Hand-over after the visit to the water museum.

They want a floating robot that swims about a pond by itself, eats thread algae and draws a little electricity from the juice. It is an exhibit: visitors should see the algae being worked inside it. They take one a year. It is a middle-priced piece: money counts, but it must work in public first.

What it has to do:
- Find floating weed on any side of it, in full sun too, and take it in without clogging on the threads.
- Carry 0.5 kg of juice and rinsing water, and fill itself within five minutes.
- Rest ten minutes in the light, then rinse itself and empty back into the pond.
- Cross 10 m of calm water in five minutes.
- With the power off, nothing may leak between its stomach and the pond.

Limits:
- No more than 2.5 kg dry; one attendant lifts it out.
- It must lie in a round basin 1.5 m across with everything it trails, and float in water 100 mm deep.
- The supply is 2.4 V, from rechargeable cells of a size any shop sells, with a charging lead that is reached from outside. They want at least three rounds of feeding, rinsing and emptying on a charge.
- They would like the algae to cover what the robot uses while it rests.
- It bumps into walls and gets grabbed: whatever sticks out under water must stand a knock of 50 N.
- Children reach into the basin. Openings in front of anything that cuts must meet ISO 13857, children included.
- Fresh water, outdoors. The attendant must be able to clear the intake in a minute, and to reach the inside for cleaning with hand tools.

How it is built and who supplies it is open.

# The design

I start with the water, because it decides the hull. Fed, the robot weighs about 2.6 kg, and half a kilogram of that comes and goes. A plain round tub 242 mm across has 460 cm² of waterplane, so a meal sinks it by 500 / 460 = 1.09 cm, or 11 mm. It also puts the boards in the same room as the juice. I keep the round middle as the stomach and add three lobes round it: one dry room each for controller, battery and power board. They put waterplane far out, where it steadies the hull, and I estimate that a meal then costs 6 mm. Over its edging the hull is 475 mm across.

Visitors want to see in, and the cells want light, so both shells are clear PETG, 2 mm thick. For one robot a year a mould is out of the question. Vacuum forming needs only a form, and asks that each half opens toward its flange; the lobes are half ovals for that reason. Thirty-six M3 screws clamp an 8 mm foam gasket, and a 5 mm sleeve round each screw sets the squeeze.

**A stomach in two layers**

The juice has to lie thinly over the cells, and the rinse has to sweep it off. A second formed bowl inside the lower shell leaves a gap of 8 mm. That gap holds roughly 0.4 L: about 0.50 L between the two half ellipsoids, less 0.05 above the bowl's rim and 0.035 for the pad under it. Juice enters at the floor. The rinse rises past the cells and runs over the rim into the bowl. One level probe ends the feed, a second ends the rinse and bars more intake.

Nine cells lie in the gap, each a gilded brass plate and a copper mesh with 1 mm of juice between them. They share one liquid, so they can only be wired in parallel. I expect about 7 microwatts, of which 3 reach the battery.

**Threads, fingers and a lift of a few centimetres**

The mouth is a clear tube 50 mm across, hung under one lobe. An auger alone is the obvious feeder, but at 75 rpm its 25 mm rim moves at 0.1 m/s, worth 1 mm of head at most. The feed hose crests 16 mm above the gasket's middle and the pond stands 17 mm below it: 33 mm to lift, plus losses. So a rubber vane rotor follows the burr. Its off-centre cup gives π(13.75² − 11.25²) × 12 mm, less the vanes, or 2.1 mL a turn: 0.16 L a minute, in either direction. The auger sweeps 2.3 mL, so it keeps the vanes fed.

Threads wind round anything that turns, so they must be short first. A three-bladed knife wipes the back of a slotted grille, as in a mincer. Any gap there would let a thread fold through, so a spring presses the knife on. Its rate is about 3 N/mm and it is squeezed 3 mm, which gives 9 N. The same grille is the finger guard: slots of 3.5 mm in a plate 2.8 mm thick, where ISO 13857 allows 4 mm at a distance of 2. Grille and knife are laser-cut stainless 420, hardened and ground. A ceramic pepper-mill burr, bought, does the crushing.

One 22 mm planetary motor drives all this: 0.3 N m at 75 rpm, 2.4 W at the shaft. The controller holds it to 0.45 N m. If the vanes jam, that puts 37 MPa of shear into the stainless shaft's neck, 3.96 mm across, before its flat is counted. With the flat it is about 52, where 316 yields at some 118 in shear, so the neck holds. A 626 bearing takes thrust both ways, and a lip seal keeps the motor's end dry.

**Shut without power**

Two solenoid pinch valves would close by themselves, but current must hold one open through every filling and emptying. I prefer one ball valve turned by a servo: 45 degrees one way opens the gap, 45 the other opens the bowl, and the middle shuts both. It stays where it is put, open or shut, so the controller must shut it before it rests. Body, plug and seats are turned acetal with O-rings. I estimate 0.17 N m to turn it against the servo's usable 0.2 through equal gears. That margin is thin.

**Swimming**

A small 5 V pump gives 120 L/h through a 5 mm jet: 1.7 m/s, so 0.057 N of thrust. At 0.033 m/s, with 0.02 m² under water and a drag coefficient of 1, the hull needs 0.011 N. A fixed pump with a rudder behind it steers poorly at that speed, so I turn the pump itself, 45 degrees each way, on a shaft under a servo above the water. The jet passes through the steering axis and leaves the servo only friction and the fin to fight.

A 50 N knock at the pump's lower end acts 102 mm below the middle of the bracket's neck. At its thinnest, under the servo's ear, the neck is 29 × 8.8 mm, with two screw holes through it and the cheeks' edges beside it: about 300 mm³, so 5,100 N mm / 300 mm³ = 17 MPa. The 5.94 mm shaft sees 50 × 56 / 20.6 = 136 MPa below its lower bush, and about 145 where its flat begins, 2 mm further down.

**Feelers**

Sensors fixed to the hull would rise and dip with it, so they ride on three foam floats, on springy leads from the lobes. Each float has three light beams with the receiver above the water and the emitter below, in holders 16 mm apart; weed breaks the beam. Filters, deep black hoods and pulsed light are there against the sun.

**Making, wiring, putting together**

Round sealing pieces are turned. Brackets, auger and gears are sintered from PA12, which takes their shapes without tooling. A sintered liner would hide all of the mill but the weed at the grille, so the liner is printed in clear resin. Resin doesn't melt round threaded inserts; its three are glued. Most thin, flat pieces are laser-cut. Motors, servos, pump, burr, seals and hoses are bought.

Two AA NiMH cells give 2.4 V and 4.8 Wh, and a converter makes 5 V. Wires run round inside the dome and enter each lobe through slit grommets packed with putty. The mouth's lead leaves its lobe, passes a connector and loops under water to the end cap. Leads to the upper shell have slack and a plug inside, so that it comes off.

Cells, pad, bulkheads and trays are bonded into the lower shell. The bowl goes in after them, clamped by the hull fitting, then valve, boards and the closed lid. The mouth and the steering hang outside. For cleaning, the edging, the steering, the mouth with its hanger, the lid, the valve, the feed hose's barb and one nut come off, and the bowl lifts out. The grille draws out upward after one screw.

**Against the brief**

- Dry mass: met, estimated at 2.1 kg against 2.5.
- Basin: met. The farthest float reaches 587 mm from the hull's centre, a circle of 1.17 m.
- Depth: met on an estimated waterline. The lowest point is 92.5 mm under the gasket's middle and the fed waterline 11 mm, so it draws 82 mm.
- Payload of 0.5 kg: met by volume, about 0.4 L in the gap and the rest in the bowl.
- Filling: 0.5 L in 3.2 minutes with clean water; to be tested with weed, as is clogging.
- Finding weed in full sun, seeking light, rinsing and emptying: to be tested.
- Crossing 10 m: met on paper, five times the thrust needed; to be tested.
- Shut without power: missed if the switch is thrown or the battery gives out while a path is open, since the valve then stays open. A capacitor behind the switch must then drive it shut, feeding only the controller and this servo; its size has to be worked out. At rest it is shut; the seats are to be leak-tested, and the servo's margin with them.
- Three rounds a charge: I allow 0.9 Wh a round, so five; to be tested.
- Cells and charging lead: met with two AA and a plug outside, but at 0.09 A a full charge takes more than a day, and spare cells go in only with the lid off.
- Algae covering the rest: missed. Resting takes about 0.1 mW, some thirty times what is stored. The cells show the principle and the plug does the charging. Is that enough for the museum?
- Knock: missed sideways at the fin's tip, where 50 N × 62 mm = 3.1 N m meets a servo that stalls at 0.6 and may strip its gears. A servo saver, the sprung horn of model cars, must yield first; its torque is to be tested, and the hub under the servo has to be redrawn to fit it. Bracket neck and steering shaft hold by the sums above: 17 MPa where sintered PA12 bears about 45, and 145 where 316 yields at 205. Missed too at the emitters under the floats: if a float is held fast, 50 N × 25 mm bends the 5 × 2 mm waist of its aluminium sensor arm. Half-hard stainless 301 has to replace it, which bears the 1,250 / (5 × 2² / 6) = 375 MPa but makes the floats sit lower. Between waist and float the knock twists the arm, which is harder on it still, so it must be taller than its 4 mm. It also needs a firmer seat than its glued groove: over 30 × 4 mm the same knock asks some 15 MPa of the foam, which tears long before. Arm, seat and float have to be worked out together. The notches at the neck's screw holes, the pump's printed clamp, the juice pipe, the hose barb under the hull, the mouth's hanger and the thin flange at both brackets are to be tested.
- ISO 13857: met with the grille in, missed with it out. The knife then lies open, so the attendant switches off first. That can be forgotten: drawing the grille must also open a sealed switch that stops the auger's motor, which costs wiring in the mouth. The switch's place and its wires' way past the seals have to be worked out.
- Visible working: missed in part. Juice, cells and valve show through the hull, knife and auger through the mouth's tube and the clear liner. The crushing stays hidden, in the burr's ceramic ring and the opaque nose round it. That stays open: the museum has to say whether the rest is enough, or else ring and nose must be remade in something clear. The liner's wear is to be tested, and how long its resin stays clear and tough in the sun.
- Hand tools: met. Clearing takes one screw; the minute is to be tested, as is the clear PETG's life outdoors.
- Fresh water, outdoors: not shown. Rust on the hardened 420 of grille and knife, and the heat under the clear shells in the sun, are to be tested.
- Price: not costed; it has to be before release, as money counts.

The model that follows doesn't have the switch at the grille, the valve's capacitor, the servo saver or the stronger sensor arms with their seats. I won't release it until they are in.

design.py (build123d, millimetres) builds the pieces and their assembly, and ends with product, the parts list, where each made piece names the folder of its shop programs. Its other words: bodies: what moves as one, the first standing still; joins: how the copies of a body hold; joints: a tree, each at 0 in the pose drawn; couples: gears, screws, belts and cables; cables: drawn only; order: each copy with the way it comes from, and how far; show: about six seconds of the product at work; bends: pressed aside as the other moves; yearly: how many are made in a year; spec: the ratings, loads, sizes and flows of such a product; drives: what moves each axis; tools: tool points with their payload; balances: it walks, flies, swims or balances. Part 1 of 4:

FILE: design.py
"""A floating robot that grinds algae and draws electricity from their juice."""
import math
from functools import cache

from build123d import *


UP = (Align.CENTER, Align.CENTER, Align.MIN)
DOWN = (Align.CENTER, Align.CENTER, Align.MAX)
LEAD_IN = 0.5
PITCH = {2: 0.4, 2.5: 0.45, 3: 0.5, 4: 0.7, 5: 0.8, 8: 1, 10: 1, 14: 1}  # M8, M10 and M14 are fine threads
M3_CLEAR, M4_CLEAR, M2_CLEAR, TAPPING_PILOT = 3.4, 4.5, 2.2, 2.3
INSERT_D, INSERT_L = 4, 3  # heat-set insert M3

# Hull. Its origin is the middle of the gasket, x runs along the mouth lobe, and the water stands 11 (fed) to 17 (empty) below it.
HULL_TURN = 300
MOUTH_AZ, BATTERY_AZ, SWITCH_AZ, STERN_AZ = 0, 120, 240, 180
WALL = 2
DOME_R, DOME_H, CROWN = 121, 95, 94.9
BULGE_H, KEEL = 79, 75  # lower shell and its flat bottom
LOBE_ROOT, LOBE_END, LOBE_R, LOBE_TAPER, LOBE_MEAN = 62, 216, 31, 9, 40
UPPER_OVAL = 1.38  # a lobe's height over its half width
LOWER_OVAL = 0.8
BLEND, WAIST_R = 15, 57
GASKET_T, GASKET_FIT = 8, 5  # closed-cell foam, free and between the flanges
SPACER = (3.2, 6, GASKET_FIT)  # a sleeve round each flange screw limits the squeeze
FLANGE_W, FLANGE_IN = 17, GASKET_FIT / 2
FLANGE_OUT = FLANGE_IN + WALL
FLANGE_SCREWS, SCREW_LINE = 36, 7.5
EDGING_IN, EDGING_OUT, EDGING_H, EDGING_GRIP = 12.5, 19.5, 6.2, 0.2
COLLAR_X, COLLAR_Z, COLLAR_TILT, BOSS_R = 220, 46, 30, 17
COLLAR_D, COLLAR_NECK, COLLAR_H, COLLAR_RIM, COLLAR_HOLE, COLLAR_SPIGOT, COLLAR_FLOOR = 38, 31, 6.5, 2.5, 22, 6, 3
COLLAR_FOOT, COLLAR_FOOT_T = 34, 1.5
TUBE_D, TUBE_WALL, TUBE_SEAT, TUBE_FIRST, TUBE_R, TUBE_BEND, TUBE_LAST = 16, 2, 16.3, 14, 66, 68, 16
LEAD_D, LEAD_HOLE = 3, 3.3
SWITCH_X, SWITCH_HOLE, SWITCH_PANEL = 144, 6.2, 2.3
SWITCH_SEAL, SWITCH_SEAL_FIT = (6, 9, 2), 1.5  # a soft washer that grips the switch's bush, and its height under the nut
GROMMET, BIG_GROMMET = (8, 5, 12, WALL), (18, 7, 21, 4)  # hole, bore, flange, panel; the big one is slit, and its hole passes every plug of the harness
VENT_HOLE, VENT_GLUE = 6, 0.15
STOMACH_VENTS = ((SWITCH_AZ, 118, -10), (MOUTH_AZ, 118, -10))  # lobe, x and y: they lie inboard of the bulkheads
LOBE_VENTS = ((SWITCH_AZ, 172, -10), (MOUTH_AZ, 165, 0), (BATTERY_AZ, 160, 8))  # each room breathes through a membrane

# Stomach and dry lobes
BULKHEAD_AZ, BULKHEAD_Z, BULKHEAD_BOSS = 10.5, 18, 24
RIM_X, RIM_W = 123, 10  # a bulkhead seals on a band of its lobe's plain cone, clear of the blend
STRIP_T, STRIP_FIT = 5, 3.5  # foam against the upper shell, free and fitted: squeezed 15 to 45 % over the shell's forming tolerance
BEAD_T, RIM_FEET = 1, (-36, 0, 36)  # sealant against the lower shell, and the feet that keep its thickness
BOWL_INSET, BOWL_WALL, BOWL_RIM = 10, 1.5, 8
BOWL_FLOOR = KEEL - BOWL_INSET - BOWL_WALL
PAD_D, PAD_T = 75, BOWL_INSET - WALL
FEED_R, FEED_AZ, CHANNELS, CHANNEL_W, CHANNEL_H, CHANNEL_RING = 29, 250, 4, 6, 3, 18  # path 1 enters the pad, whose channels open on the floor of chamber 1
LEVEL_PROBE, LEVEL_PINS = (4, 8, 12), (1, 5, 4)  # its body; its two pins: across, long and apart
SKIN_LEVEL, BOWL_LEVEL, PROBE_PAD = 3, 9, DOME_R - 1  # the pins end 3 under the bowl's rim in chamber 1 (0.41 L), and 9 over the floor of chamber 2 (0.08 L)
CELLS, CELL_R, CELL_L, CELL_W, CELL_TAB, CELL_SHEET = 9, 62, 30, 22, (4, 6), 0.5
CELL_PLATE_Z, CELL_MESH_Z, CELL_TOP, CELL_PORT = 2, 3.5, 4.8, 10
MESH_PITCH, MESH_HOLE = 4, 3
TRAY_X, TRAY_DECK, SADDLES, SADDLE_T, BOARD_Z = 176, -2, 52, 6, 2
BOARD_L, BOARD_W, BOARD_T, BOARD_HOLES, BOARD_HOLE, SOCKET_ROW = 78, 42, 1.6, (69, 33), 3.2, 15.5
CONTROLLER_SOCKETS = {"power": (-21, -1), "left": (-4.5, -1), "valve": (8.5, -1), "mouth": (20, -1),
                      "stern": (-22, 1), "far": (-7, 1), "near": (7, 1), "skin level": (17.5, 1), "bowl level": (25.7, 1)}  # x, row
PROBE_HEADER = (-29, 8)
HEAVY_D, HEAVY_PITCH = 2.1, 3.96  # the leads of battery and switch are 1 mm2, in JST VH sockets of 10 A. The battery's has two ways; the switch's has three, the middle one unused, so that a swapped plug closes no circuit
POWER_SOCKETS = {"battery": (-23, -1), "cells": (-12, -1), "switch": (-1, -1), "charge": (22, -1), "power": (-21, 1), "link": (-4, 1), "left": (16, 1)}
HOLDER, HOLDER_SCREWS, AA_D, AA_BAY, AA_L, AA_PITCH = (58, 32, 15), 24, 14.3, 14.6, 50.3, 15  # for two IEC HR6 (AA) cells

# Hull fitting and valve. The valve's z is its spindle, and its y points down.
FITTING_D, FITTING_HEAD, FITTING_THREAD, FITTING_SPIGOT, FITTING_BORE, FITTING_HOLE = 26, 16, 14, 12, 5, 14.2
FITTING_THREAD_Z, FITTING_SHOULDER, FITTING_TOP = 10, 23, 32
FITTING_FLATS, FITTING_FLATS_H = 22, 8  # a spanner holds the port toward the mouth while the nut is tightened
LAND_D, LAND_H = 17, 1.5  # the land bears on the skin, and limits the squeeze of an O-ring 17 x 2 round it
FITTING_GROOVE, SOCKET_CSK = (9.5, 27.5, 2.1), 15  # for an O-ring 9 x 1.5, and its lead-in on the valve
VALVE_TURN, VALVE_DROP, VALVE_RANGE = 60, 33, 45
VALVE_D, VALVE_L, VALVE_BORE, VALVE_PORT, VALVE_SOCKET, VALVE_PCD = 38, 28, 16, 5, 8, 28
VALVE_PORT_THREAD, VALVE_FLAT = 7, 17  # the seats stop on two flats of the body
SEAT_THREAD, SEAT_NOSE, SEAT_FLOOR, SEAT_END = 10, 7.7, 8.7, 27  # nose, floor of the ring's recess and outer end, from the valve's axis
SEAT_RING, SEAT_RING_AT = (4, 1.5), 8.1  # an O-ring round each outlet is squeezed 20 % between its seat and the plug's ball
SEAT_LAND, SEAT_LAND_H, SEAT_RELIEF = 12, 1.2, (8.6, 2)  # the land limits the squeeze of an O-ring 12 x 1.5 round it; root and width of the thread's relief
SEAT_D, SEAT_FLATS, SEAT_FLATS_H = 16, 14, 6
PLUG_BORE, PLUG_BORE_CSK, PLUG_LAND = 4, 5, -6  # shut, the passage ends 10 degrees short of where a seat's ring bears
VALVE_STEP, VALVE_NECK, NECK_BORE = 5.5, 18, 12  # beyond the ports the bore steps down, and runs on in a neck that bears the plug close to its gear
PLUG_D, PLUG_JOURNAL, PLUG_HUB, PLUG_HUB_T, SPINDLE_D, SPINDLE_FLAT, SPINDLE_END = 15.92, 11.92, 30, 4, 8, 3, 48
PLUG_RINGS, PLUG_GROOVE_W = ((13.4, -9), (9.4, 11)), 2.1  # root and place, for O-rings 13 x 1.5 and 9 x 1.5: greased, squeezed 13 %, and neither touches a port on its way in
VALVE_PLATE, VALVE_FEET, VALVE_FOOT_T = (13, 18), (22, 24), 4
GEAR_M, GEAR_TEETH, GEAR_W, GEAR_BACKLASH = 1.5, 30, 6, 0.5
GEAR_CENTRES = GEAR_M * GEAR_TEETH
BARB_THREAD, BARB_SHANK, BARB_HEX, BARB_TAIL, BARB_BORE = 8, 6, 4, 13, 4.5
ELBOW_BLOCK, ELBOW_AXIS = 10, 6
HOSE_D, HOSE_BORE, HOSE_R, HOSE_GAP = 8, 6, 28, 1.5  # HOSE_R: its bends, well over the 22 at which it kinks; HOSE_GAP: over the bowl's floor

# Standard hobby servo with its round aluminium horn
SERVO_L, SERVO_W, SERVO_EARS, SERVO_EAR_T, SERVO_HOLES = 40.4, 20, 54.5, 2.5, (49.5, 10)
SERVO_UP, SERVO_DOWN, SERVO_AXIS, SERVO_COLLAR = 10, 26.7, 10.1, 1.6
LOW_SERVO_DOWN = 15.5  # the steering servo has the low-profile case
SERVO_MID, SERVO_FRAME = SERVO_AXIS - SERVO_L / 2, 7.5
HORN_D, HORN_T, HORN_Z, HORN_SCREWS, HORN_THREAD = 20, 2.5, 16.6, 15, 2.5
GEAR_Z = VALVE_PLATE[1] + HORN_Z
NECK_END = GEAR_Z - 0.2

# Mouth. Its z is the distance from the hull's centre, and its x points down.
MOUTH_DROP, MOUTH_D, MOUTH_BORE, MOUTH_PLUG = 49, 50, 44, 43.7
NOSE_AT, SHOULDER_AT, TUBE_AT, LINER_AT, BULKHEAD_AT, MOUNT_AT, MOTOR_AT, CAP_AT, TUBE_END, MOUTH_END = 204, 230, 240, 256, 309, 327.5, 348, 396, 412, 416
NOSE_SPIGOT, NOSE_SHOULDER, HANGER_BORE = 35.9, 40, 36.3
MOUTH_GROOVE = (40.8, 2.7)  # root and width, for O-rings 40 x 2
NOSE_RING, BULKHEAD_RING, CAP_RING = 244, 321.5, 400
NOSE_SCREWS, LINER_SCREWS, BULKHEAD_SCREWS, CAP_SCREWS, MOUTH_CSK = 250.5, 261, 314.5, 406.5, 6.9
RELIEF_AT, RELIEF_D = 404, 45  # the bore is wider at the cap's screws, so that the O-rings pass their holes unsqueezed
WINDOW_AT, WINDOW_END, WINDOW_W, WINDOW_CORNER = 275, 306, 31, 4  # the intake: nothing that moves lies in it, and weed is picked out by hand
THROAT_W, THROAT_FLOOR, THROAT_RAMP_AT, THROAT_RAMP_H, SHROUD_D = 25, 3, 296, 15, 11.6  # it leads down to the grille; a shroud covers shaft and lip seal
GRILLE_AT, GRILLE_T, GRILLE_W, GRILLE_TOP, GRILLE_FOOT, GRILLE_CORNER, GRILLE_PLAY = 286, 2.8, 29, 21, 15, 4, 0.3  # it draws out upward once one screw is off
GRILLE_SLOTS, GRILLE_SLOT, GRILLE_SLOT_L, GRILLE_SLOT_R = 5, 3.5, 6, 9.3  # ISO 13857 allows 4 at 2 from the knife, for children too
GRILLE_LEAD_IN, GRILLE_SCREW_AT, GRILLE_WASHER = (1.2, 30), 281.5, (3.2, 12, 1)  # height and angle of the ramp that lifts the knife; the washer laps over the grille
KNIFE_T, KNIFE_HUB, KNIFE_TRAVEL, BLADES, BLADE_W, BLADE_BEVEL, BLADE_LAND = 1.8, 12, 0.6, 3, 5, 45, 0.2  # the burr's spring presses it on the grille with 9 N
# The auger alone lifts water 1 mm, and the stomach needs 50. A vane stage behind the burr does the lifting: 2.1 mL a turn, either way
FLOOR_AT, OUTLET_R, CHAMBER_D = 217, 11, 27
ROTOR_D, ROTOR_HUB, ROTOR_W, VANES, VANE_T = 28, 10, 12, 6, 1.4
VANE_HUB_D, VANE_HUB_L, VANE_HUB_RIB = 6.4, 11.5, (1.2, 1.4)  # a ribbed brass hub, vulcanised in, takes the drive from the shaft's flat
CUP_D, CUP_SEAT, CUP_BORE, CUP_OFFSET, CUP_PLATE, CUP_PEG, CUP_PEG_R, CUP_PEG_AZ = 30.2, 30.4, 25, 1.25, 2, 3, 13.3, 135
CUP_WASHER_T, CUP_WASHER_FIT = 3, 2  # foam, free and fitted: it holds the cup on the nose's floor
BURR_D, BURR_AT, BURR_SEAT = 32, 242, 32.1  # conical burr set of a pepper mill
CONE_L, BURR_GAP = 15, 0.05  # the nut sets the gap against a spring, from touching to 0.4; drawn a sixth of a turn from touching
SPRING_D, SPRING_WIRE, SPRING_COILS, SPRING_L, SPRING_FREE = 8.2, 0.8, 3, 7, 10
LINER_END, LINER_BORE, RIBS, RIB_W, RIB_BORE = 308.5, 27.4, 6, 2, 25.8  # ribs strip the flight, and keep the pulp from turning with it
AUGER_D, AUGER_CORE, AUGER_PITCH, AUGER_FLIGHT, AUGER_TURNS = 25, 12, 8, 2, 3  # it sweeps 2.3 mL a turn, as much as the vanes take
AUGER_PLAY, FLIGHT_AT = 0.5, 2.5  # it floats between cone and knife; where its flight starts
SHANK_D, SHANK_AT, SHANK_HOLE = 7, 263, 7.8  # auger and knife slide on a flat 1 deep; the shank passes shroud and grille
SHAFT_D, SHAFT_TIP, SHAFT_NECK, SHAFT_THREAD, SHAFT_FLAT, NECK_FLAT = 6, 2.94, 3.96, 5, 2.5, 1.5
SHAFT_AT, NECK_AT, THREAD_AT, THREAD_END, SHAFT_END, DRIVE_FLAT = 211.5, 217.5, 232, 243, 335, 7
JOURNAL_AT, JOURNAL_LEAD_IN = 309.5, 3  # the seal runs on the largest diameter, so that thread and flats pass its lip
NOSE_BUSH, STEER_BUSH = (3, 4.5, 6), (6, 8, 6)  # ISO 3547 plain bushes: bore, outside, length
SEAL, BEARING, BEARING_AT = (8, 16, 7), (6, 19, 6), 320  # lip seal, bearing 626
BULKHEAD_BORE, MOUNT_PCD, MOUNT_FLANGE = 14, 32, 4
COUPLING_D, COUPLING_L, COUPLING_NOSE, COUPLING_SCREWS = 12, 17, (9, 1.5), (5.5, 13.5)
COUPLING_AT = BEARING_AT + BEARING[2]
MOTOR_D, MOTOR_L, GEARBOX_L, MOTOR_PILOT, MOTOR_PCD, MOTOR_SHAFT, MOTOR_FLAT, MOTOR_PLATE = 22, 53.7, 21.7, 12, 17, 4, 1.5, 3  # 22 mm planetary gear motor
MOTOR_SCREW_CLEAR = 3.1  # ISO 273 coarse for M2.5: the pilot alone centres the motor
CAP_BORE, CAP_STEP, CAP_WELL, CAP_FLOOR, GLAND_THREAD = 24.5, 7, 18, 6, 8
PIPE_D, PIPE_L, PIPE_IN, PIPE_TAIL = 8, 70, 12, 12  # taped with PTFE, the pipe draws tight on the end of its thread, 1 short of the vanes
HANGER_X, HANGER_FOOT, HANGER_SCREW_AT = 206, 6.5, 212
BAR_AT, BAR_L, BAR_W, BAR_T, BAR_TILT, BAR_SINK = 246, 166, 20, 10, 20, 1
WRAP_AT, WRAP_L, WRAP_T, WRAP_TURNS, WRAP_LAP = 308, 73, 0.6, 4, 1

# Steering. Its x points away from the hull.
STEER_X, STEER_SEAT, STEER_FOOT, STEER_RANGE = 174, 16, 6.5, 45
STEER_HORN = STEER_SEAT + SERVO_EAR_T - HORN_Z
STEER_BUSHES = (-20, -34)
STEER_NECK, STEER_HEEL, HEEL_T, HEEL_GAP = 20, 10, 4, 0.2  # the neck's top bears on the dome and a heel on the lower shell, so a knock doesn't wring the flange
STEER_SHAFT_D, STEER_SHAFT_FLAT, STEER_SHAFT_TOP, STEER_SHAFT_L, STEER_FLAT_L = 5.94, 2.5, -2, 43, 9
STEER_SET_SCREWS = (-7, -40)
PUMP_D, PUMP_H, PUMP_TOP, PUMP_OFFSET, JET_Z = 24, 42, -48, 7, 8
WING_T, WING_SCREWS = 3, ((21, -55), (21, -65))
WING = ((15.5, -47), (52, -40), (62, -44), (62, -76), (15.5, -76))

# Floats
FLOAT_D, FLOAT_T, FLOAT_BEVEL, FLOAT_Z, FLOAT_SWING, GROOVE_W, GROOVE_FLOOR = 80, 18, 2.5, -9.5, 9, 7, 8
FLOATS = ((200, -491, 37), (280, 149, 38), (-230, -195, 100))  # x, y and turn: mouth lobe, battery lobe, switch lobe
HUB_D, HUB_H, HUB_SEAT, HUB_SEAT_PLAY, HUB_BORE, HUB_WIRE_Z, HUB_WIRE_HOLE = 19, 32, 20, 0.2, 5, 15, 4.5
MAST_D, MAST_WALL, MAST_L = 8, 1.5, 82
SHEATH_BORE, SENSOR_CORE_D, EYE_WIRE_D, EYE_WIRE_Y, POTTING_L = 2, 0.7, 1, 0.8, 10
HUB_ROOM, HUB_ROOM_H, HUB_POTTING = 15, 18, 11  # open below: the wires are drawn out, soldered to the splice, pushed back and potted
SPLICE_D, SPLICE_L, SPLICE_Z, SPLICE_PADS = 13, 4, 3, {1: 2.7, -1: 4.2}  # radii of the receivers' and the emitters' wires
ARM_T, ARM_H, HEAD_R, HEAD_W, HEAD_WAIST, WATERLINE, BEAM = 2, 4, 51, 9, 5, 9, 16
EYE, EYE_BORE, EYE_BORE_X, EYE_SCREW_X, EYE_SCREW_Z, EYE_CAP = (11, 6, 18), 4.2, 2, -2.4, 7, 2.5
EYE_LIP, HOOD = 0.8, (3, 4)  # each lamp stands in a black tube of this bore and outside
LAMP_SEATS = {1: 10, -1: 4}  # the receiver lies 6 deep in its hood, and sees only the emitter's holder; the emitter is flush

HULL_Z = KEEL + LAND_H + FITTING_HEAD  # the hull fitting is the lowest piece
HULL = Location((0, 0, HULL_Z), (0, 0, HULL_TURN))
LOBES = MOUTH_LOBE, BATTERY_LOBE, SWITCH_LOBE = [HULL * Rot(0, 0, az) for az in (MOUTH_AZ, BATTERY_AZ, SWITCH_AZ)]
STERN = HULL * Rot(0, 0, STERN_AZ)
STEER = STERN * Pos(STEER_X, 0, 0)
MOUTH = HULL * Pos(0, 0, -MOUTH_DROP) * Rot(0, 90, 0)
STOMACH = HULL * Rot(0, 0, VALVE_TURN)
VALVE = STOMACH * Pos(0, 0, -VALVE_DROP) * Rot(-90, 0, 0)
FLIP = Rot(180, 0, 0)
COLLAR = Location((COLLAR_X, 0, COLLAR_Z), (0, COLLAR_TILT, 0))
SERVO_SEAT = Location((0, -GEAR_CENTRES, VALVE_PLATE[1]), (0, 0, 180))
VALVE_SERVO = VALVE * SERVO_SEAT
STEER_SERVO = STEER * Pos(0, 0, STEER_SEAT + SERVO_EAR_T) * FLIP
PUMP = STEER * Pos(0, -PUMP_OFFSET, PUMP_TOP - PUMP_H)
FITTING = HULL * Pos(0, 0, -KEEL - LAND_H)
FLOAT_PLACES = [Location((x, y, HULL_Z + FLOAT_Z), (0, 0, turn)) for x, y, turn in FLOATS]


def sin(angle):
    return math.sin(math.radians(angle))


def cos(angle):
    return math.cos(math.radians(angle))


def polar(r, angle):
    return r * cos(angle), r * sin(angle)


def radial(r, z, angles):
    """Places round the z axis whose own z points outward."""
    return [Rot(0, 0, angle) * Pos(r, 0, z) * Rot(0, 90, 0) for angle in angles]


def bolt_circle(d, z, count, start=0):
    return [Pos(*polar(d / 2, start + 360 * k / count), z) for k in range(count)]


def half_section(*points):
    """The (r, z) outline of a round piece, to revolve about z."""
    with BuildSketch(Plane.XZ) as section:
        with BuildLine():
            Polyline(*points, close=True)
        make_face()
    return section.sketch


def blind_hole(d, depth):
    """The (r, z) outline of a drilled hole with its 118 degree point."""
    return [(d / 2, -depth), (0, -depth - d / 2 / math.tan(math.radians(59)))]


class DrilledHole(BasePartObject):
    """A blind hole along -z. With thread, it is tapped over that length and drilled to the core size below."""

    def __init__(self, d, depth, thread=0):
        wall = [(d / 2, -thread), (d / 2 - PITCH[d] / 2, -thread), *blind_hole(d - PITCH[d], depth)] if thread else blind_hole(d, depth)
        outline = Wire.make_polygon([(r, 0, z) for r, z in [(0, 0), (d / 2, 0), *wall]])
        super().__init__(Solid.revolve(Face(outline), 360, Axis.Z), mode=Mode.SUBTRACT)


class Groove(BasePartObject):
    """An outside groove from z upward."""

    def __init__(self, root, z, width):
        outline = Wire.make_polygon([(root / 2, 0, z), (root, 0, z), (root, 0, z + width), (root / 2, 0, z + width)])
        super().__init__(Solid.revolve(Face(outline), 360, Axis.Z), mode=Mode.SUBTRACT)


# ---------------------------------------------------------------- hull
def lobe_half(x, inset=0):
    """Half the width of a lobe at x."""
    r = LOBE_R - inset
    if x > LOBE_END + r * sin(LOBE_TAPER):
        return math.sqrt(r * r - (x - LOBE_END) ** 2)
    return (r + (LOBE_END - x) * sin(LOBE_TAPER)) / cos(LOBE_TAPER)


def on_lobe(x, y):
    """A place on the outside of an upper lobe, its z along the normal."""
    half = lobe_half(x)
    z = UPPER_OVAL * math.sqrt(half ** 2 - y ** 2)
    return Plane((x, y, z), x_dir=(0, -z / UPPER_OVAL ** 2, y), z_dir=(half * (lobe_half(x - 0.05) - lobe_half(x + 0.05)) * 10, y, z / UPPER_OVAL ** 2)).location


def on_dome(az, z, inset=0):
    """A place on the dome, its z along the normal."""
    a, c = DOME_R - inset, DOME_H - inset
    r = a * math.sqrt(1 - (z / c) ** 2)
    return Rot(0, 0, az) * Location((r, 0, z), (0, math.degrees(math.atan2(r / a ** 2, z / c ** 2)), 0))


SWITCH_SPOT = Rot(0, 0, SWITCH_AZ) * on_lobe(SWITCH_X, 0) * Rot(0, 0, 90)
CHARGE_SPOT = Rot(0, 0, SWITCH_AZ) * on_lobe(242, 0)
MOUTH_LEAD_SPOT = on_lobe(219, -28)
STERN_SPOT = on_dome(STERN_AZ - 9, 26)
VENT_SPOTS = [Rot(0, 0, az) * on_lobe(x, y) for az, x, y in STOMACH_VENTS + LOBE_VENTS]
GROMMET_SPOTS = (CHARGE_SPOT, MOUTH_LEAD_SPOT, STERN_SPOT)
BULKHEAD_SPOTS = {side: radial(DOME_R + WALL + 0.5, BULKHEAD_Z, [side * BULKHEAD_AZ])[0] for side in (-1, 1)}


@cache
def plan(offset):
    """The hull seen from above, offset outward from the foot of the shells."""
    r = LOBE_R + offset
    x, y = LOBE_END + r * sin(LOBE_TAPER), r * cos(LOBE_TAPER)
    root = lobe_half(LOBE_ROOT, -offset)
    with BuildSketch() as arm:
        with BuildLine():
            Polyline((x, y), (LOBE_ROOT, root), (LOBE_ROOT, -root), (x, -y))
            ThreePointArc((x, -y), (LOBE_END + r, 0), (x, y))
        make_face()
    with BuildSketch() as outline:
        Circle(DOME_R + offset)
        with PolarLocations(0, 3):
            add(arm.sketch)
        waists = outline.vertices().filter_by(lambda v: Vector(v).length < DOME_R + offset + 1)
        fillet(waists, WAIST_R - offset if offset > 0 else BLEND - offset)
    return outline.sketch


@cache
def flange_holes():
    """Evenly spaced along the flange, the first at the tip of the mouth lobe, counted against the clock."""
    line = plan(SCREW_LINE).face().outer_wire()
    tip = line.param_at_point((LOBE_END + LOBE_R + SCREW_LINE, 0, 0))
    points = [line.position_at((tip + k / FLANGE_SCREWS) % 1) for k in range(FLANGE_SCREWS)]
    return sorted(((round(p.X, 2), round(p.Y, 2)) for p in points), key=lambda p: math.atan2(p[1], p[0]) % math.tau)


TIP_HOLES, HANGER_HOLES, STERN_HOLES = (0, 12, 24), (1, 2, 34, 35), (17, 18, 19)
PLAIN_HOLES = [*TIP_HOLES, *[k for k in range(FLANGE_SCREWS) if k not in TIP_HOLES + HANGER_HOLES + STERN_HOLES]]


def dome(r, height, flat):
    """The half ellipsoid of a shell or of the bowl, cut level at flat."""
    with BuildPart() as body:
        with BuildSketch(Plane.XZ.rotated((0, 0, 60))):
            Ellipse(r, height)
            with Locations((0, -20)):
                Rectangle(r + 1, 20 + flat, align=Align.MIN, mode=Mode.INTERSECT)
        revolve(axis=Axis.Z)
    return body.part


def upper_dome(inset):
    return dome(DOME_R - inset, DOME_H - inset, CROWN - inset)


def lower_dome(inset):
    return dome(DOME_R - inset, BULGE_H - inset, KEEL - inset)


def lobe(inset, oval):
    """One arm: an oval cone with a round end."""
    r = LOBE_R - inset
    shoulder = (LOBE_END + r * sin(LOBE_TAPER), -r * cos(LOBE_TAPER))
    with BuildPart() as body:
        with BuildSketch(Plane.XZ):
            with BuildLine():
                Polyline(shoulder, (LOBE_ROOT, -lobe_half(LOBE_ROOT, inset)), (LOBE_ROOT, 0), (LOBE_END + r, 0))
                RadiusArc(shoulder, (LOBE_END + r, 0), -r)
            make_face()
        revolve(axis=Axis.X)
        scale(by=(1, 1, (oval * LOBE_MEAN - inset) / (LOBE_MEAN - inset)), about=(0, 0, 0))
        split(bisect_by=Plane.XY.offset(-15))
    return body.part


def collar_boss(inset, az):
    """The slanted seat of a tentacle's collar."""
    with BuildPart() as boss:
        with BuildSketch(Plane(Location((0, 0, 14), (0, 0, az)))):
            with Locations((COLLAR_X - 2, 0)):
                Circle(BOSS_R + 5 - inset)
        with BuildSketch(Plane(Rot(0, 0, az) * COLLAR).offset(-inset)):
            with Locations((inset / 2, 0)):
                Circle(BOSS_R - 0.9 * inset)
        loft()
        fillet(boss.faces().filter_by(GeomType.PLANE).sort_by(Axis.Z)[-1].edges(), 3 - inset)
    return boss.part


@cache
def hull_body(upper, inset):
    """Half of the hull as a solid, inset from the outer skin."""
    middle = upper_dome(inset) if upper else lower_dome(inset)
    arm = lobe(inset, UPPER_OVAL if upper else LOWER_OVAL)
    bosses = [collar_boss(inset, az) for az in (MOUTH_AZ, BATTERY_AZ, SWITCH_AZ) if upper]
    with BuildPart() as body:
        add(middle)
        with PolarLocations(0, 3):
            add(arm)
        split(bisect_by=Plane.XY.offset(-10))
        creases = body.edges().filter_by(GeomType.BSPLINE).filter_by(lambda e: 50 < e.center().length < DOME_R + 5 and e.bounding_box().max.Z > 20)
        fillet(creases, BLEND + inset)
        for boss in bosses:
            add(boss)
        split(bisect_by=Plane.XY.offset(FLANGE_IN - 1))
    return body.part


def shell(upper):
    """A vacuum-formed half of the hull with its drilled flange."""
    skin, room, flange = hull_body(upper, 0), hull_body(upper, WALL), plan(FLANGE_W)
    holes = flange_holes()
    with BuildPart() as half:
        add(skin)
        split(bisect_by=Plane.XY.offset(FLANGE_IN + 1))
        with BuildSketch(Plane.XY.offset(FLANGE_IN)):
            add(flange)
            with Locations(*holes):
                Circle(M3_CLEAR / 2, mode=Mode.SUBTRACT)
        extrude(amount=WALL)
        add(room, mode=Mode.SUBTRACT)
    return half.part


UPPER_HOLES = [*[(Rot(0, 0, az) * COLLAR, COLLAR_HOLE) for az in (MOUTH_AZ, BATTERY_AZ, SWITCH_AZ)], *[(spot, GROMMET[0]) for spot in GROMMET_SPOTS], (SWITCH_SPOT, SWITCH_HOLE),
               *[(spot, VENT_HOLE) for spot in VENT_SPOTS]]


def make_upper_shell():
    formed = shell(True)
    with BuildPart() as upper:
        add(formed)
        for spot, d in UPPER_HOLES:
            with Locations(spot):
                Cylinder(d / 2, 4 * WALL, mode=Mode.SUBTRACT)
    return upper.part


def make_lower_shell():
    formed = shell(False)
    with BuildPart() as lower:
        add(formed)
        with Locations((0, 0, KEEL)):
            Cylinder(FITTING_HOLE / 2, 4 * WALL, mode=Mode.SUBTRACT)
    return lower.part


def make_gasket():
    outer, inner, holes = plan(FLANGE_W), plan(-WALL), flange_holes()
    with BuildPart() as gasket:
        with BuildSketch():
            add(outer)
            add(inner, mode=Mode.SUBTRACT)
            with Locations(*holes):
                Circle(SPACER[1] / 2, mode=Mode.SUBTRACT)
        extrude(amount=GASKET_T)
    return gasket.part


def make_edging():
    outer, lip, flange = plan(EDGING_OUT), plan(EDGING_IN), plan(FLANGE_W)
    with BuildPart() as edging:
        extrude(outer, amount=EDGING_H, both=True)
        fillet(edging.edges().filter_by(Axis.Z, reverse=True), 3.5)
        extrude(lip, amount=EDGING_H, both=True, mode=Mode.SUBTRACT)
        extrude(flange, amount=FLANGE_OUT - EDGING_GRIP, both=True, mode=Mode.SUBTRACT)
    return edging.part


def stomach(inset, upright=False):
    """The hull's two half ellipsoids, in the sector that lies across a lobe's root; with upright, a cylinder stands in for the upper one."""
    r = DOME_R - inset
    with BuildPart() as body:
        with BuildSketch(Plane.XZ.rotated((0, 0, -60))):
            with BuildLine():
                bottom = EllipticalCenterArc((0, 0), r, BULGE_H - inset, start_angle=-70, arc_size=70)
                if upright:
                    Polyline((r, 0), (r, DOME_H), ((bottom @ 0).X, DOME_H), bottom @ 0)
                else:
                    top = EllipticalCenterArc((0, 0), r, DOME_H - inset, start_angle=0, arc_size=70)
                    Line(top @ 1, bottom @ 0)
            make_face()
        revolve(axis=Axis.Z, revolution_arc=120)
    return body.part


@cache
def lobe_room(inset):
    """The root of a lobe, both halves, as a solid inset from the outer skin."""
    with BuildPart() as room:
        for x in (LOBE_ROOT - 1, TRAY_X):
            half = lobe_half(x, inset)
            with BuildSketch(Plane.YZ.offset(x)):
                with BuildLine():
                    for oval, start in ((UPPER_OVAL, 0), (LOWER_OVAL, 180)):
                        EllipticalCenterArc((0, 0), half, half * (oval * LOBE_MEAN - inset) / (LOBE_MEAN - inset), start_angle=start, arc_size=180)
                make_face()
        loft(ruled=True)
    return room.part


def rim_band(inset, start, end=RIM_X + RIM_W, keep=None):
    """A slice of a lobe; with keep, only what lies above or below the lower shell's edge."""
    room = lobe_room(inset)
    with BuildPart() as band:
        with Locations((start, 0, 0)):
            Box(end - start, 2 * DOME_R, 2 * DOME_H, align=(Align.MIN, Align.CENTER, Align.CENTER))
        add(room, mode=Mode.INTERSECT)
        if keep:
            split(bisect_by=Plane.XY.offset(-FLANGE_IN), keep=keep)
    return band.part


SKIN_PROBE_Z = LEVEL_PINS[1] - BOWL_RIM - SKIN_LEVEL


def rim_feet():
    band = rim_band(WALL + 0.05, RIM_X + 3, RIM_X + RIM_W - 3, Keep.BOTTOM)
    with BuildPart() as feet:
        with Locations(*[(RIM_X, y) for y in RIM_FEET]):
            Box(DOME_R, 3, DOME_H, align=DOWN)
        add(band, mode=Mode.INTERSECT)
        add(lobe_room(WALL + BEAD_T + 1), mode=Mode.SUBTRACT)
    return feet.part


def make_bulkhead():  # its wall follows the lower dome and then stands upright, so that the bowl lifts out past it, off the cells; its rim follows the lobe
    arch, cradle, feet = rim_band(WALL + STRIP_FIT, LOBE_ROOT), rim_band(WALL + BEAD_T, LOBE_ROOT, keep=Keep.BOTTOM), rim_feet()
    inside, hollow = stomach(0, upright=True), lobe_room(2 * WALL + STRIP_FIT) - stomach(-WALL, upright=True)
    with BuildPart() as bulkhead:
        add(arch)
        add(cradle)
        add(feet)
        add(inside, mode=Mode.SUBTRACT)
        add(hollow, mode=Mode.SUBTRACT)
        with Locations((PROBE_PAD, 0, SKIN_PROBE_Z)):
            Box(WALL, LEVEL_PROBE[1] + 2, LEVEL_PROBE[2], align=(Align.MIN, Align.CENTER, Align.MIN))  # pad for a level probe
        with Locations(*BULKHEAD_SPOTS.values()):
            Cylinder(BULKHEAD_BOSS / 2, BIG_GROMMET[3], align=DOWN)
            Cylinder(BIG_GROMMET[0] / 2, 3 * BIG_GROMMET[3], mode=Mode.SUBTRACT)
    return bulkhead.part


def make_bulkhead_bead():
    """Sealant that beds the bulkhead's rim in the lower shell, up to the flange."""
    band, rim, feet = rim_band(WALL, RIM_X, keep=Keep.BOTTOM), lobe_room(WALL + BEAD_T), rim_feet()
    with BuildPart() as bead:
        add(band)
        add(rim, mode=Mode.SUBTRACT)
        add(feet, mode=Mode.SUBTRACT)
    return bead.part


def make_bulkhead_seal():
    """A foam strip on the bulkhead's arch, at its free thickness: it presses on the upper shell, and at both ends on the gasket and the bead."""
    band, rim = rim_band(WALL + STRIP_FIT - STRIP_T, RIM_X, keep=Keep.TOP), lobe_room(WALL + STRIP_FIT)
    with BuildPart() as strip:
        add(band)
        add(rim, mode=Mode.SUBTRACT)
    return strip.part


def board_holes():
    return [Pos(x * BOARD_HOLES[0] / 2, y * BOARD_HOLES[1] / 2) for x in (-1, 1) for y in (-1, 1)]


HOLDER_HOLES = [Pos(x * HOLDER_SCREWS / 2, 0) for x in (-1, 1)]


def make_tray():  # one for each lobe: it takes a board or the battery holder
    hollow = lobe(WALL + 0.1, LOWER_OVAL).mirror(Plane.XY).translate((-TRAY_X, 0, 0))
    with BuildPart() as tray:
        with GridLocations(SADDLES, 0, 2, 1), Locations((0, 0, TRAY_DECK)):
            Box(SADDLE_T, BOARD_W, 40, align=DOWN)  # saddles
        add(hollow, mode=Mode.INTERSECT)
        with BuildSketch(Plane.YZ):
            with Locations((0, TRAY_DECK - 9)):
                RectangleRounded(BOARD_W - 14, 10, 3)
        extrude(amount=BOARD_L / 2, both=True, mode=Mode.SUBTRACT)
        with BuildSketch(Plane.XY.offset(TRAY_DECK)):
            RectangleRounded(BOARD_L + 2, BOARD_W, 4)
            with GridLocations(0, 22, 1, 2):
                SlotOverall(40, 10, mode=Mode.SUBTRACT)
        extrude(amount=-2)
        with Locations((0, 0, TRAY_DECK)):
            with Locations(*HOLDER_HOLES):
                Cylinder(3, 6, align=DOWN)
                Hole(0.85)
        with Locations((0, 0, BOARD_Z)), Locations(*board_holes()):
            Cylinder(3.25, 8.5, align=DOWN)
            Hole(TAPPING_PILOT / 2)
    return tray.part


def bare_board():
    with BuildPart() as board:
        with BuildSketch():
            Rectangle(BOARD_L, BOARD_W)
            with Locations(*board_holes()):
                Circle(BOARD_HOLE / 2, mode=Mode.SUBTRACT)
        extrude(amount=BOARD_T)
    return board.part


def make_controller_board():
    return bare_board()


def make_power_board():
    return bare_board()


# ---------------------------------------------------------------- stomach
FOOT_HOLES = [Pos(side * VALVE_FEET[0], VALVE_FEET[1]) for side in (-1, 1)]
FEED_HOLE = Pos(*polar(FEED_R, FEED_AZ))
BOWL_HOLES = [(Pos(0, 0, KEEL - BOWL_INSET) * FLIP * hole * FLIP, d) for hole, d in ((Pos(), FITTING_HOLE), (FEED_HOLE, BARB_THREAD + 0.2), *[(hole, M3_CLEAR) for hole in FOOT_HOLES])]


def make_bowl():  # drawn bottom up, as it is formed
    outside, inside = lower_dome(BOWL_INSET), lower_dome(BOWL_INSET + BOWL_WALL)
    with BuildPart() as bowl:
        add(outside)
        split(bisect_by=Plane.XY.offset(BOWL_RIM))
        add(inside, mode=Mode.SUBTRACT)
        for spot, d in BOWL_HOLES:
            with Locations(spot):
                Cylinder(d / 2, 4 * BOWL_WALL, mode=Mode.SUBTRACT)
    return bowl.part


def make_bowl_pad():  # sets the gap between skin and bowl, which is bedded on it in silicone grease
    with BuildPart() as pad:
        Cylinder(PAD_D / 2, PAD_T, align=UP)
        Hole(FITTING_HOLE / 2)
        with Locations(*FOOT_HOLES):
            Hole(3 / 2)  # M3
        with Locations(FEED_HOLE):
            Hole(BARB_THREAD / 2)  # M8 x 1
        with BuildSketch():
            Circle(CHANNEL_RING + CHANNEL_W / 2)
            Circle(CHANNEL_RING - CHANNEL_W / 2, mode=Mode.SUBTRACT)
            with PolarLocations(CHANNEL_RING, CHANNELS, FEED_AZ):
                Rectangle(PAD_D / 2, CHANNEL_W, align=(Align.MIN, Align.CENTER))
        extrude(amount=CHANNEL_H, mode=Mode.SUBTRACT)
    return pad.part


def cell_place():
    """Where a cell lies on the inside of the lower shell, its z along the normal."""
    a, c = DOME_R - WALL, BULGE_H - WALL
    depth = c * math.sqrt(1 - (CELL_R / a) ** 2)
    return Location((CELL_R, 0, -depth), (0, -math.degrees(math.atan2(CELL_R / a ** 2, depth / c ** 2)), 0))


CELL_PLACES = [HULL * Rot(0, 0, 360 * k / CELLS) * cell_place() for k in range(CELLS)]


def electrode(side, room=0.0):
    """The outline of a cell's plate or mesh, with its solder tab on one side. The joint is lacquered."""
    with BuildSketch() as outline:
        Rectangle(CELL_L + 2 * room, CELL_W + 2 * room)
        with Locations((0, side * (CELL_W + CELL_TAB[1]) / 2)):
            Rectangle(CELL_TAB[0] + 2 * room, CELL_TAB[1])
    return outline.sketch


def make_cell_plate():
    outline = electrode(-1)
    with BuildPart() as plate:
        extrude(outline, amount=CELL_SHEET)
    return plate.part


def make_cell_mesh():
    outline = electrode(1)
    with BuildPart() as mesh:
        with BuildSketch():
            add(outline)
            with GridLocations(MESH_PITCH, MESH_PITCH, CELL_L // MESH_PITCH, CELL_W // MESH_PITCH):
                Rectangle(MESH_HOLE, MESH_HOLE, mode=Mode.SUBTRACT)
        extrude(amount=CELL_SHEET)
    return mesh.part


def make_cell_spacer():  # a frame that leaves 1 mm of juice between plate and mesh
    skin = lower_dome(WALL + 0.1).moved(cell_place().inverse() * FLIP)
    plate, mesh = electrode(-1, 0.2), electrode(1, 0.2)
    with BuildPart() as spacer:
        with BuildSketch():
            RectangleRounded(CELL_L + 4, CELL_W + 4, 2)
            Rectangle(CELL_L - 4, CELL_W - 4, mode=Mode.SUBTRACT)
        extrude(amount=CELL_TOP)
        add(skin, mode=Mode.INTERSECT)
        extrude(plate, amount=CELL_PLATE_Z + CELL_SHEET, mode=Mode.SUBTRACT)
        extrude(mesh.moved(Pos(0, 0, CELL_MESH_Z)), amount=CELL_TOP, mode=Mode.SUBTRACT)
        Box(2 * CELL_L, CELL_PORT, CELL_MESH_Z, align=UP, mode=Mode.SUBTRACT)  # the wash runs in and out at both ends
    return spacer.part


def groove_ring(groove):
    """The height of the O-ring in a groove (root, z, width)."""
    return groove[1] + groove[2] / 2


FITTING_OUTSIDE = [(FITTING_D / 2 - 1, -FITTING_HEAD), (FITTING_D / 2, 1 - FITTING_HEAD), (FITTING_D / 2, 0), (LAND_D / 2, 0), (LAND_D / 2, LAND_H), (FITTING_THREAD / 2, LAND_H),
                   (FITTING_THREAD / 2, FITTING_SHOULDER - 0.7), (FITTING_THREAD / 2 - 0.7, FITTING_SHOULDER), (FITTING_SPIGOT / 2 - 0.04, FITTING_SHOULDER),
                   (FITTING_SPIGOT / 2 - 0.04, FITTING_TOP - 0.8), (FITTING_SPIGOT / 2 - 0.5, FITTING_TOP)]
FITTING_DEPTH = FITTING_TOP + FITTING_HEAD / 2 + 2.5
FITTING_PORT_HOLE = dict(d=BARB_THREAD, depth=FITTING_D / 2, thread=VALVE_PORT_THREAD + 1)
FITTING_PORT = radial(FITTING_D / 2, -FITTING_HEAD / 2, [0])


def make_hull_fitting():  # clamps skin, pad and bowl, and leads the juice into the valve
    section = half_section((0, -FITTING_HEAD), *FITTING_OUTSIDE, (0, FITTING_TOP))
    with BuildPart() as fitting:
        revolve(section, Axis.Z)
        Groove(*FITTING_GROOVE)
        with Locations((0, 0, FITTING_TOP)):
            DrilledHole(FITTING_BORE, FITTING_DEPTH)
        with Locations(*FITTING_PORT):
            DrilledHole(**FITTING_PORT_HOLE)
        with Locations((0, 0, -FITTING_HEAD)), GridLocations(0, FITTING_FLATS + FITTING_D, 1, 2):
            Box(FITTING_D, FITTING_D, FITTING_FLATS_H, align=UP, mode=Mode.SUBTRACT)
    return fitting.part


VALVE_OUTSIDE = [(VALVE_D / 2 - LEAD_IN, -VALVE_L / 2), (VALVE_D / 2, LEAD_IN - VALVE_L / 2), (VALVE_D / 2, VALVE_L / 2 - LEAD_IN), (VALVE_D / 2 - LEAD_IN, VALVE_L / 2),
                 (VALVE_NECK / 2, VALVE_L / 2), (VALVE_NECK / 2, NECK_END - LEAD_IN), (VALVE_NECK / 2 - LEAD_IN, NECK_END)]
VALVE_INSIDE = [(VALVE_BORE / 2 + 0.6, -VALVE_L / 2), (VALVE_BORE / 2, 1.2 - VALVE_L / 2), (VALVE_BORE / 2, VALVE_STEP), (NECK_BORE / 2 + 0.6, VALVE_STEP), (NECK_BORE / 2, VALVE_STEP + 1.5), (NECK_BORE / 2, NECK_END)]
VALVE_OUTLETS, VALVE_INLET = radial(VALVE_FLAT, 0, (0, 180)), radial(VALVE_D / 2, 0, [90])
VALVE_SCREWS = bolt_circle(VALVE_PCD, VALVE_L / 2, 4, 45)
VALVE_WAY = dict(d=VALVE_PORT, depth=VALVE_D / 2 - 5)
VALVE_OUTLET_DEPTH, VALVE_SCREW_HOLE = VALVE_FLAT - 5, dict(d=3, depth=9, thread=7)


def make_valve_body():
    section = half_section(*VALVE_OUTSIDE, *VALVE_INSIDE[::-1])
    with BuildPart() as body:
        revolve(section, Axis.Z)
        with Locations(*VALVE_OUTLETS):
            Box(VALVE_L, VALVE_D, VALVE_D, align=UP, mode=Mode.SUBTRACT)
            Cylinder(SEAT_THREAD / 2, VALVE_OUTLET_DEPTH, align=DOWN, mode=Mode.SUBTRACT)  # M10 x 1
        with Locations(*VALVE_INLET):
            DrilledHole(**VALVE_WAY)
            DrilledHole(FITTING_SPIGOT, VALVE_SOCKET)
            Cone(FITTING_SPIGOT / 2 - 1, SOCKET_CSK / 2, (SOCKET_CSK - FITTING_SPIGOT) / 2 + 1, align=DOWN, mode=Mode.SUBTRACT)
        with Locations(*VALVE_SCREWS):
            DrilledHole(**VALVE_SCREW_HOLE)
    return body.part


SEAT_OUTSIDE = [(SEAT_THREAD / 2 - 0.6, SEAT_NOSE), (SEAT_THREAD / 2, SEAT_NOSE + 0.6), (SEAT_THREAD / 2, VALVE_FLAT), (SEAT_LAND / 2, VALVE_FLAT), (SEAT_LAND / 2, VALVE_FLAT + SEAT_LAND_H),
                (SEAT_D / 2, VALVE_FLAT + SEAT_LAND_H), (SEAT_D / 2, SEAT_END - LEAD_IN), (SEAT_D / 2 - LEAD_IN, SEAT_END)]
SEAT_GROOVE, SEAT_RECESS = (SEAT_RELIEF[0], VALVE_FLAT - SEAT_RELIEF[1], SEAT_RELIEF[1]), SEAT_RING[0] + 2 * SEAT_RING[1]
SEAT_BARB_HOLE = dict(d=BARB_THREAD, depth=VALVE_PORT_THREAD + 2, thread=VALVE_PORT_THREAD)

def make_valve_seat():  # one in each outlet: it presses an O-ring on the plug's ball, and takes the hose's fitting. Its origin lies on the valve's axis
    section = half_section(*SEAT_OUTSIDE, (PLUG_BORE / 2, SEAT_END), (PLUG_BORE / 2, SEAT_FLOOR), (SEAT_RECESS / 2, SEAT_FLOOR), (SEAT_RECESS / 2, SEAT_NOSE))
    with BuildPart() as seat:
        revolve(section, Axis.Z)
        Groove(*SEAT_GROOVE)
        with Locations((0, 0, SEAT_END)):
            DrilledHole(**SEAT_BARB_HOLE)
            with GridLocations(0, SEAT_FLATS + SEAT_D, 1, 2):
                Box(SEAT_D, SEAT_D, SEAT_FLATS_H, align=DOWN, mode=Mode.SUBTRACT)
    return seat.part


PLUG_FACE = -VALVE_L / 2 - 0.1
PLUG_OUTSIDE = [(PLUG_HUB / 2 - 1, PLUG_FACE - PLUG_HUB_T), (PLUG_HUB / 2, PLUG_FACE - PLUG_HUB_T + 1), (PLUG_HUB / 2, PLUG_FACE), (PLUG_D / 2, PLUG_FACE), (PLUG_D / 2, PLUG_LAND - LEAD_IN),
                (PLUG_D / 2 - LEAD_IN, PLUG_LAND), (PLUG_JOURNAL / 2, PLUG_LAND), (PLUG_JOURNAL / 2, NECK_END - 1), (PLUG_JOURNAL / 2 - LEAD_IN, NECK_END - LEAD_IN),
                (SPINDLE_D / 2, NECK_END - LEAD_IN), (SPINDLE_D / 2, SPINDLE_END - LEAD_IN), (SPINDLE_D / 2 - LEAD_IN, SPINDLE_END)]
PLUG_GROOVES = [(root, z - PLUG_GROOVE_W / 2, PLUG_GROOVE_W) for root, z in PLUG_RINGS]
PLUG_PORTS = radial(PLUG_D / 2, 0, (45, 135))  # an L: at -45 and +45 it joins the inlet to one outlet, at 0 it shuts both
PLUG_KEY_HOLES = [place * FLIP for place in bolt_circle(20, PLUG_FACE - PLUG_HUB_T, 2, 45)]
PLUG_WAY, PLUG_KEY_HOLE = dict(d=PLUG_BORE, depth=PLUG_D / 2 + 1), dict(d=3, depth=1.5)
SPINDLE_FLAT_AT, GEAR_SET_SCREW = NECK_END, SPINDLE_END - 4


def make_valve_plug():
    section = half_section((0, PLUG_OUTSIDE[0][1]), *PLUG_OUTSIDE, (0, SPINDLE_END))
    with BuildPart() as plug:
        revolve(section, Axis.Z)
        Sphere(PLUG_D / 2, rotation=(0, 0, 270))
        for groove in PLUG_GROOVES:
            Groove(*groove)
        with Locations(*PLUG_PORTS):
            DrilledHole(**PLUG_WAY)
            Cone(PLUG_BORE_CSK / 2 - 1, PLUG_BORE_CSK / 2, 1, align=DOWN, mode=Mode.SUBTRACT)  # spares the seats' rings
        with Locations(*PLUG_KEY_HOLES):
            DrilledHole(**PLUG_KEY_HOLE)  # for a pin spanner
        with Locations((SPINDLE_FLAT, 0, SPINDLE_FLAT_AT)):
            Box(SPINDLE_D, SPINDLE_D, SPINDLE_END, align=(Align.MIN, Align.CENTER, Align.MIN), mode=Mode.SUBTRACT)
    return plug.part


def servo_holes():
    return [Pos(SERVO_MID + x * SERVO_HOLES[0] / 2, y * SERVO_HOLES[1] / 2) for x in (-1, 1) for y in (-1, 1)]


def make_valve_bracket():
    front, back = VALVE_PLATE
    floor = BOWL_FLOOR - VALVE_DROP
    with BuildPart() as bracket:
        with BuildSketch(Plane.XY.offset(front)):
            Polygon((-20, -GEAR_CENTRES + 5), (-26, 0), (-26, floor), (-17, floor), (-15, 17), (15, 17), (17, floor), (26, floor), (26, 0), (34, -GEAR_CENTRES + 5), align=None)
            Circle(VALVE_NECK / 2 + 0.3, mode=Mode.SUBTRACT)
            with PolarLocations(VALVE_PCD / 2, 4, 45):
                Circle(M3_CLEAR / 2, mode=Mode.SUBTRACT)
        extrude(amount=back - front)
        with BuildSketch(Plane(SERVO_SEAT)):
            with Locations((SERVO_MID, 0)):
                RectangleRounded(SERVO_EARS + 12, SERVO_W + 10, 3)
        extrude(amount=-SERVO_FRAME)
        with BuildSketch(Plane(SERVO_SEAT)):
            with Locations((SERVO_MID, 0)):
                Rectangle(SERVO_L + 0.6, SERVO_W + 0.6)
            with Locations((SERVO_AXIS, 0)):
                Rectangle(6, 5)  # lets the lead through
            with Locations(*servo_holes()):
                Circle(TAPPING_PILOT / 2)
        extrude(amount=-SERVO_FRAME, mode=Mode.SUBTRACT)
        with Locations((0, 0, VALVE_L / 2)):
            Cylinder(VALVE_D / 2 + 0.15, back, align=DOWN, mode=Mode.SUBTRACT)  # pilot for the valve body
        with BuildSketch(Plane((0, floor, 0), x_dir=(1, 0, 0), z_dir=(0, -1, 0))):
            with Locations(*FOOT_HOLES):
                Circle(4)
                Rectangle(8, VALVE_FEET[1] - back + 1, align=(Align.CENTER, Align.MAX))
                Circle(M3_CLEAR / 2, mode=Mode.SUBTRACT)
        extrude(amount=VALVE_FOOT_T)
    return bracket.part


def gear_outline(turn):
    """Involute teeth with a pressure angle of 20 degrees; with turn 0, a tooth lies on x."""
    pitch = GEAR_M * GEAR_TEETH / 2
    base, tip, root = pitch * cos(20), pitch + GEAR_M, pitch - 1.25 * GEAR_M

    def involute(r):
        angle = math.acos(base / r)
        return math.degrees(math.tan(angle) - angle)

    def flank(r):
        return 90 / GEAR_TEETH - math.degrees(GEAR_BACKLASH / 4 / pitch) + involute(pitch) - involute(max(r, base))

    with BuildSketch() as outline:
        with BuildLine():
            for k in range(GEAR_TEETH):
                mid = turn + 360 * k / GEAR_TEETH
                for side in (-1, 1):
                    Line(polar(root, mid + side * flank(root)), polar(base, mid + side * flank(base)))
                    ThreePointArc(*[polar(r, mid + side * flank(r)) for r in (base, pitch, tip)])
                Line(polar(tip, mid - flank(tip)), polar(tip, mid + flank(tip)))
                Line(polar(root, mid + flank(root)), polar(root, mid + 360 / GEAR_TEETH - flank(root)))
        make_face()
    return outline.sketch


def d_bore(d, flat):
    with BuildSketch() as bore:
        Circle(d / 2)
        with Locations((flat, 0)):
            Rectangle(d, d, align=(Align.MIN, Align.CENTER), mode=Mode.SUBTRACT)
    return bore.sketch


HORN_HOLES = [Pos(0, side * HORN_SCREWS / 2) for side in (-1, 1)]
HORN_GRIP = 3.5  # thickness under the heads of the two horn screws
GEAR_HUB_D = 14
GEAR_HUB_L = SPINDLE_END - GEAR_Z


def make_servo_gear():
    teeth = gear_outline(0)
    with BuildPart() as gear:
        extrude(teeth, amount=GEAR_W)
        with Locations((0, 0, HORN_GRIP)):
            Cylinder(16, GEAR_W, align=UP, mode=Mode.SUBTRACT)
        Hole(2.9)  # centres on the head of the horn's screw
        with Locations(*HORN_HOLES):
            Hole(HORN_THREAD / 2 + 0.2)
    return gear.part


def make_valve_gear():
    teeth, bore = gear_outline(180 / GEAR_TEETH), d_bore(SPINDLE_D + 0.2, SPINDLE_FLAT + 0.1)
    with BuildPart() as gear:
        extrude(teeth, amount=GEAR_W)
        with Locations((0, 0, GEAR_W / 2)):
            Cylinder(16, GEAR_W, align=UP, mode=Mode.SUBTRACT)
        Cylinder(GEAR_HUB_D / 2, GEAR_HUB_L, align=UP)
        extrude(bore, amount=GEAR_HUB_L, mode=Mode.SUBTRACT)
        Cone(SPINDLE_D / 2 + 0.8, SPINDLE_D / 2 + 0.1, 0.7, align=UP, mode=Mode.SUBTRACT)
        Cylinder(SPINDLE_D / 2 + 0.1, 1, align=UP, mode=Mode.SUBTRACT)
        with Locations(*radial(0, GEAR_SET_SCREW - GEAR_Z, [0])):
            Cylinder(INSERT_D / 2, GEAR_HUB_D, align=UP, mode=Mode.SUBTRACT)
    return gear.part


# ---------------------------------------------------------------- mouth
def mouth_groove(station, origin):
    return MOUTH_GROOVE[0], station - origin - MOUTH_GROOVE[1] / 2, MOUTH_GROOVE[1]


def tube_screws(station, origin, d=MOUTH_PLUG):
    """The pair of radial screws, above and below, that holds a piece in the mouth tube."""
    return radial(d / 2, station - origin, (0, 180))


TUBE_L = TUBE_END - TUBE_AT
TUBE_INSIDE = [(MOUTH_BORE / 2 + 0.6, 0), (MOUTH_BORE / 2, 1.5), (MOUTH_BORE / 2, RELIEF_AT - TUBE_AT - 1.8), (RELIEF_D / 2, RELIEF_AT - TUBE_AT), (RELIEF_D / 2, TUBE_L - 1),
               (RELIEF_D / 2 + 0.4, TUBE_L)]  # bored H8 for the O-rings
TUBE_HOLES = [place for station in (NOSE_SCREWS, LINER_SCREWS, BULKHEAD_SCREWS, CAP_SCREWS) for place in tube_screws(station, TUBE_AT, MOUTH_D)]


def make_mouth_tube():
    section = half_section((MOUTH_D / 2, 0), (MOUTH_D / 2, TUBE_L), *TUBE_INSIDE[::-1])
    with BuildPart() as tube:
        revolve(section, Axis.Z)
        with BuildSketch(Plane((0, 0, (WINDOW_AT + WINDOW_END) / 2 - TUBE_AT), x_dir=(0, 0, 1), z_dir=(-1, 0, 0))):
            RectangleRounded(WINDOW_END - WINDOW_AT, WINDOW_W, WINDOW_CORNER)
        extrude(amount=MOUTH_D, mode=Mode.SUBTRACT)
        with Locations(*TUBE_HOLES):
            CounterSinkHole(M3_CLEAR / 2, MOUTH_CSK / 2, 5, 90)
    return tube.part


NOSE_L, NOSE_FLOOR = LINER_AT - NOSE_AT, FLOOR_AT - NOSE_AT
NOSE_OUTSIDE = [(NOSE_SPIGOT / 2 - 1, 0), (NOSE_SPIGOT / 2, 1), (NOSE_SPIGOT / 2, SHOULDER_AT - NOSE_AT), (NOSE_SHOULDER / 2, SHOULDER_AT - NOSE_AT), (MOUTH_D / 2, TUBE_AT - NOSE_AT - 2),
                (MOUTH_D / 2, TUBE_AT - NOSE_AT), (MOUTH_PLUG / 2, TUBE_AT - NOSE_AT), (MOUTH_PLUG / 2, NOSE_L - LEAD_IN), (MOUTH_PLUG / 2 - LEAD_IN, NOSE_L)]
NOSE_INSIDE = [(BURR_SEAT / 2 + LEAD_IN, NOSE_L), (BURR_SEAT / 2, NOSE_L - LEAD_IN), (BURR_SEAT / 2, BURR_AT - NOSE_AT), (CUP_SEAT / 2, BURR_AT - NOSE_AT),
               (CUP_SEAT / 2, NOSE_FLOOR)]  # the burr ring lies between the shoulder and the liner
HANGER_SCREW_HOLE, PEG_HOLE = dict(d=4, depth=12, thread=9.5), dict(d=CUP_PEG + 0.2, depth=CUP_PEG + 0.5)
NOSE_OUTLET, PEG = Pos(OUTLET_R, 0, 0) * FLIP, Pos(*polar(CUP_PEG_R, CUP_PEG_AZ))
NOSE_HANGER_HOLES = radial(NOSE_SPIGOT / 2, HANGER_SCREW_AT - NOSE_AT, (90, 270))


def make_mouth_nose():
    section = half_section((0, 0), *NOSE_OUTSIDE, *NOSE_INSIDE, (0, NOSE_FLOOR))
    with BuildPart() as nose:
        revolve(section, Axis.Z)
        Groove(*mouth_groove(NOSE_RING, NOSE_AT))
        with Locations((0, 0, NOSE_FLOOR)):
            DrilledHole(*NOSE_BUSH[1:])
            with Locations(PEG):
                DrilledHole(**PEG_HOLE)
        with Locations(NOSE_OUTLET):
            Cylinder(PIPE_D / 2, NOSE_FLOOR, align=DOWN, mode=Mode.SUBTRACT)  # M8 x 1
        with Locations(*tube_screws(NOSE_SCREWS, NOSE_AT)):
            Cylinder(3 / 2, 8, align=DOWN, mode=Mode.SUBTRACT)  # M3: the screws' tips key the burr ring
        with Locations(*NOSE_HANGER_HOLES):
            DrilledHole(**HANGER_SCREW_HOLE)
    return nose.part


def make_vane_cup():  # its bore is off centre, so that the room between two vanes grows at the top and shrinks at the bottom
    with BuildPart() as cup:
        Cylinder(CUP_D / 2, BURR_AT - CUP_WASHER_FIT - FLOOR_AT, align=UP)
        chamfer(cup.edges().group_by(Axis.Z)[0], LEAD_IN)
        with Locations((0, -CUP_OFFSET)):
            Cylinder(CUP_BORE / 2, ROTOR_W, align=UP, mode=Mode.SUBTRACT)
        with Locations((0, 0, ROTOR_W + CUP_PLATE)):
            Cylinder(CHAMBER_D / 2, NOSE_L, align=UP, mode=Mode.SUBTRACT)
        Hole(SHAFT_NECK / 2 + 0.3)
        with BuildSketch(Plane.XY.offset(ROTOR_W)):
            SlotArc(Edge.make_circle(8.5, start_angle=145, end_angle=215), 4.5)  # port from the burr
        extrude(amount=CUP_PLATE, mode=Mode.SUBTRACT)
        with BuildSketch():
            SlotArc(Edge.make_circle(OUTLET_R, start_angle=-28, end_angle=28), 6)  # port to the juice pipe
        extrude(amount=2.5, mode=Mode.SUBTRACT)
        with Locations(PEG):
            Cylinder(CUP_PEG / 2 - 0.05, CUP_PEG, align=DOWN)
    return cup.part
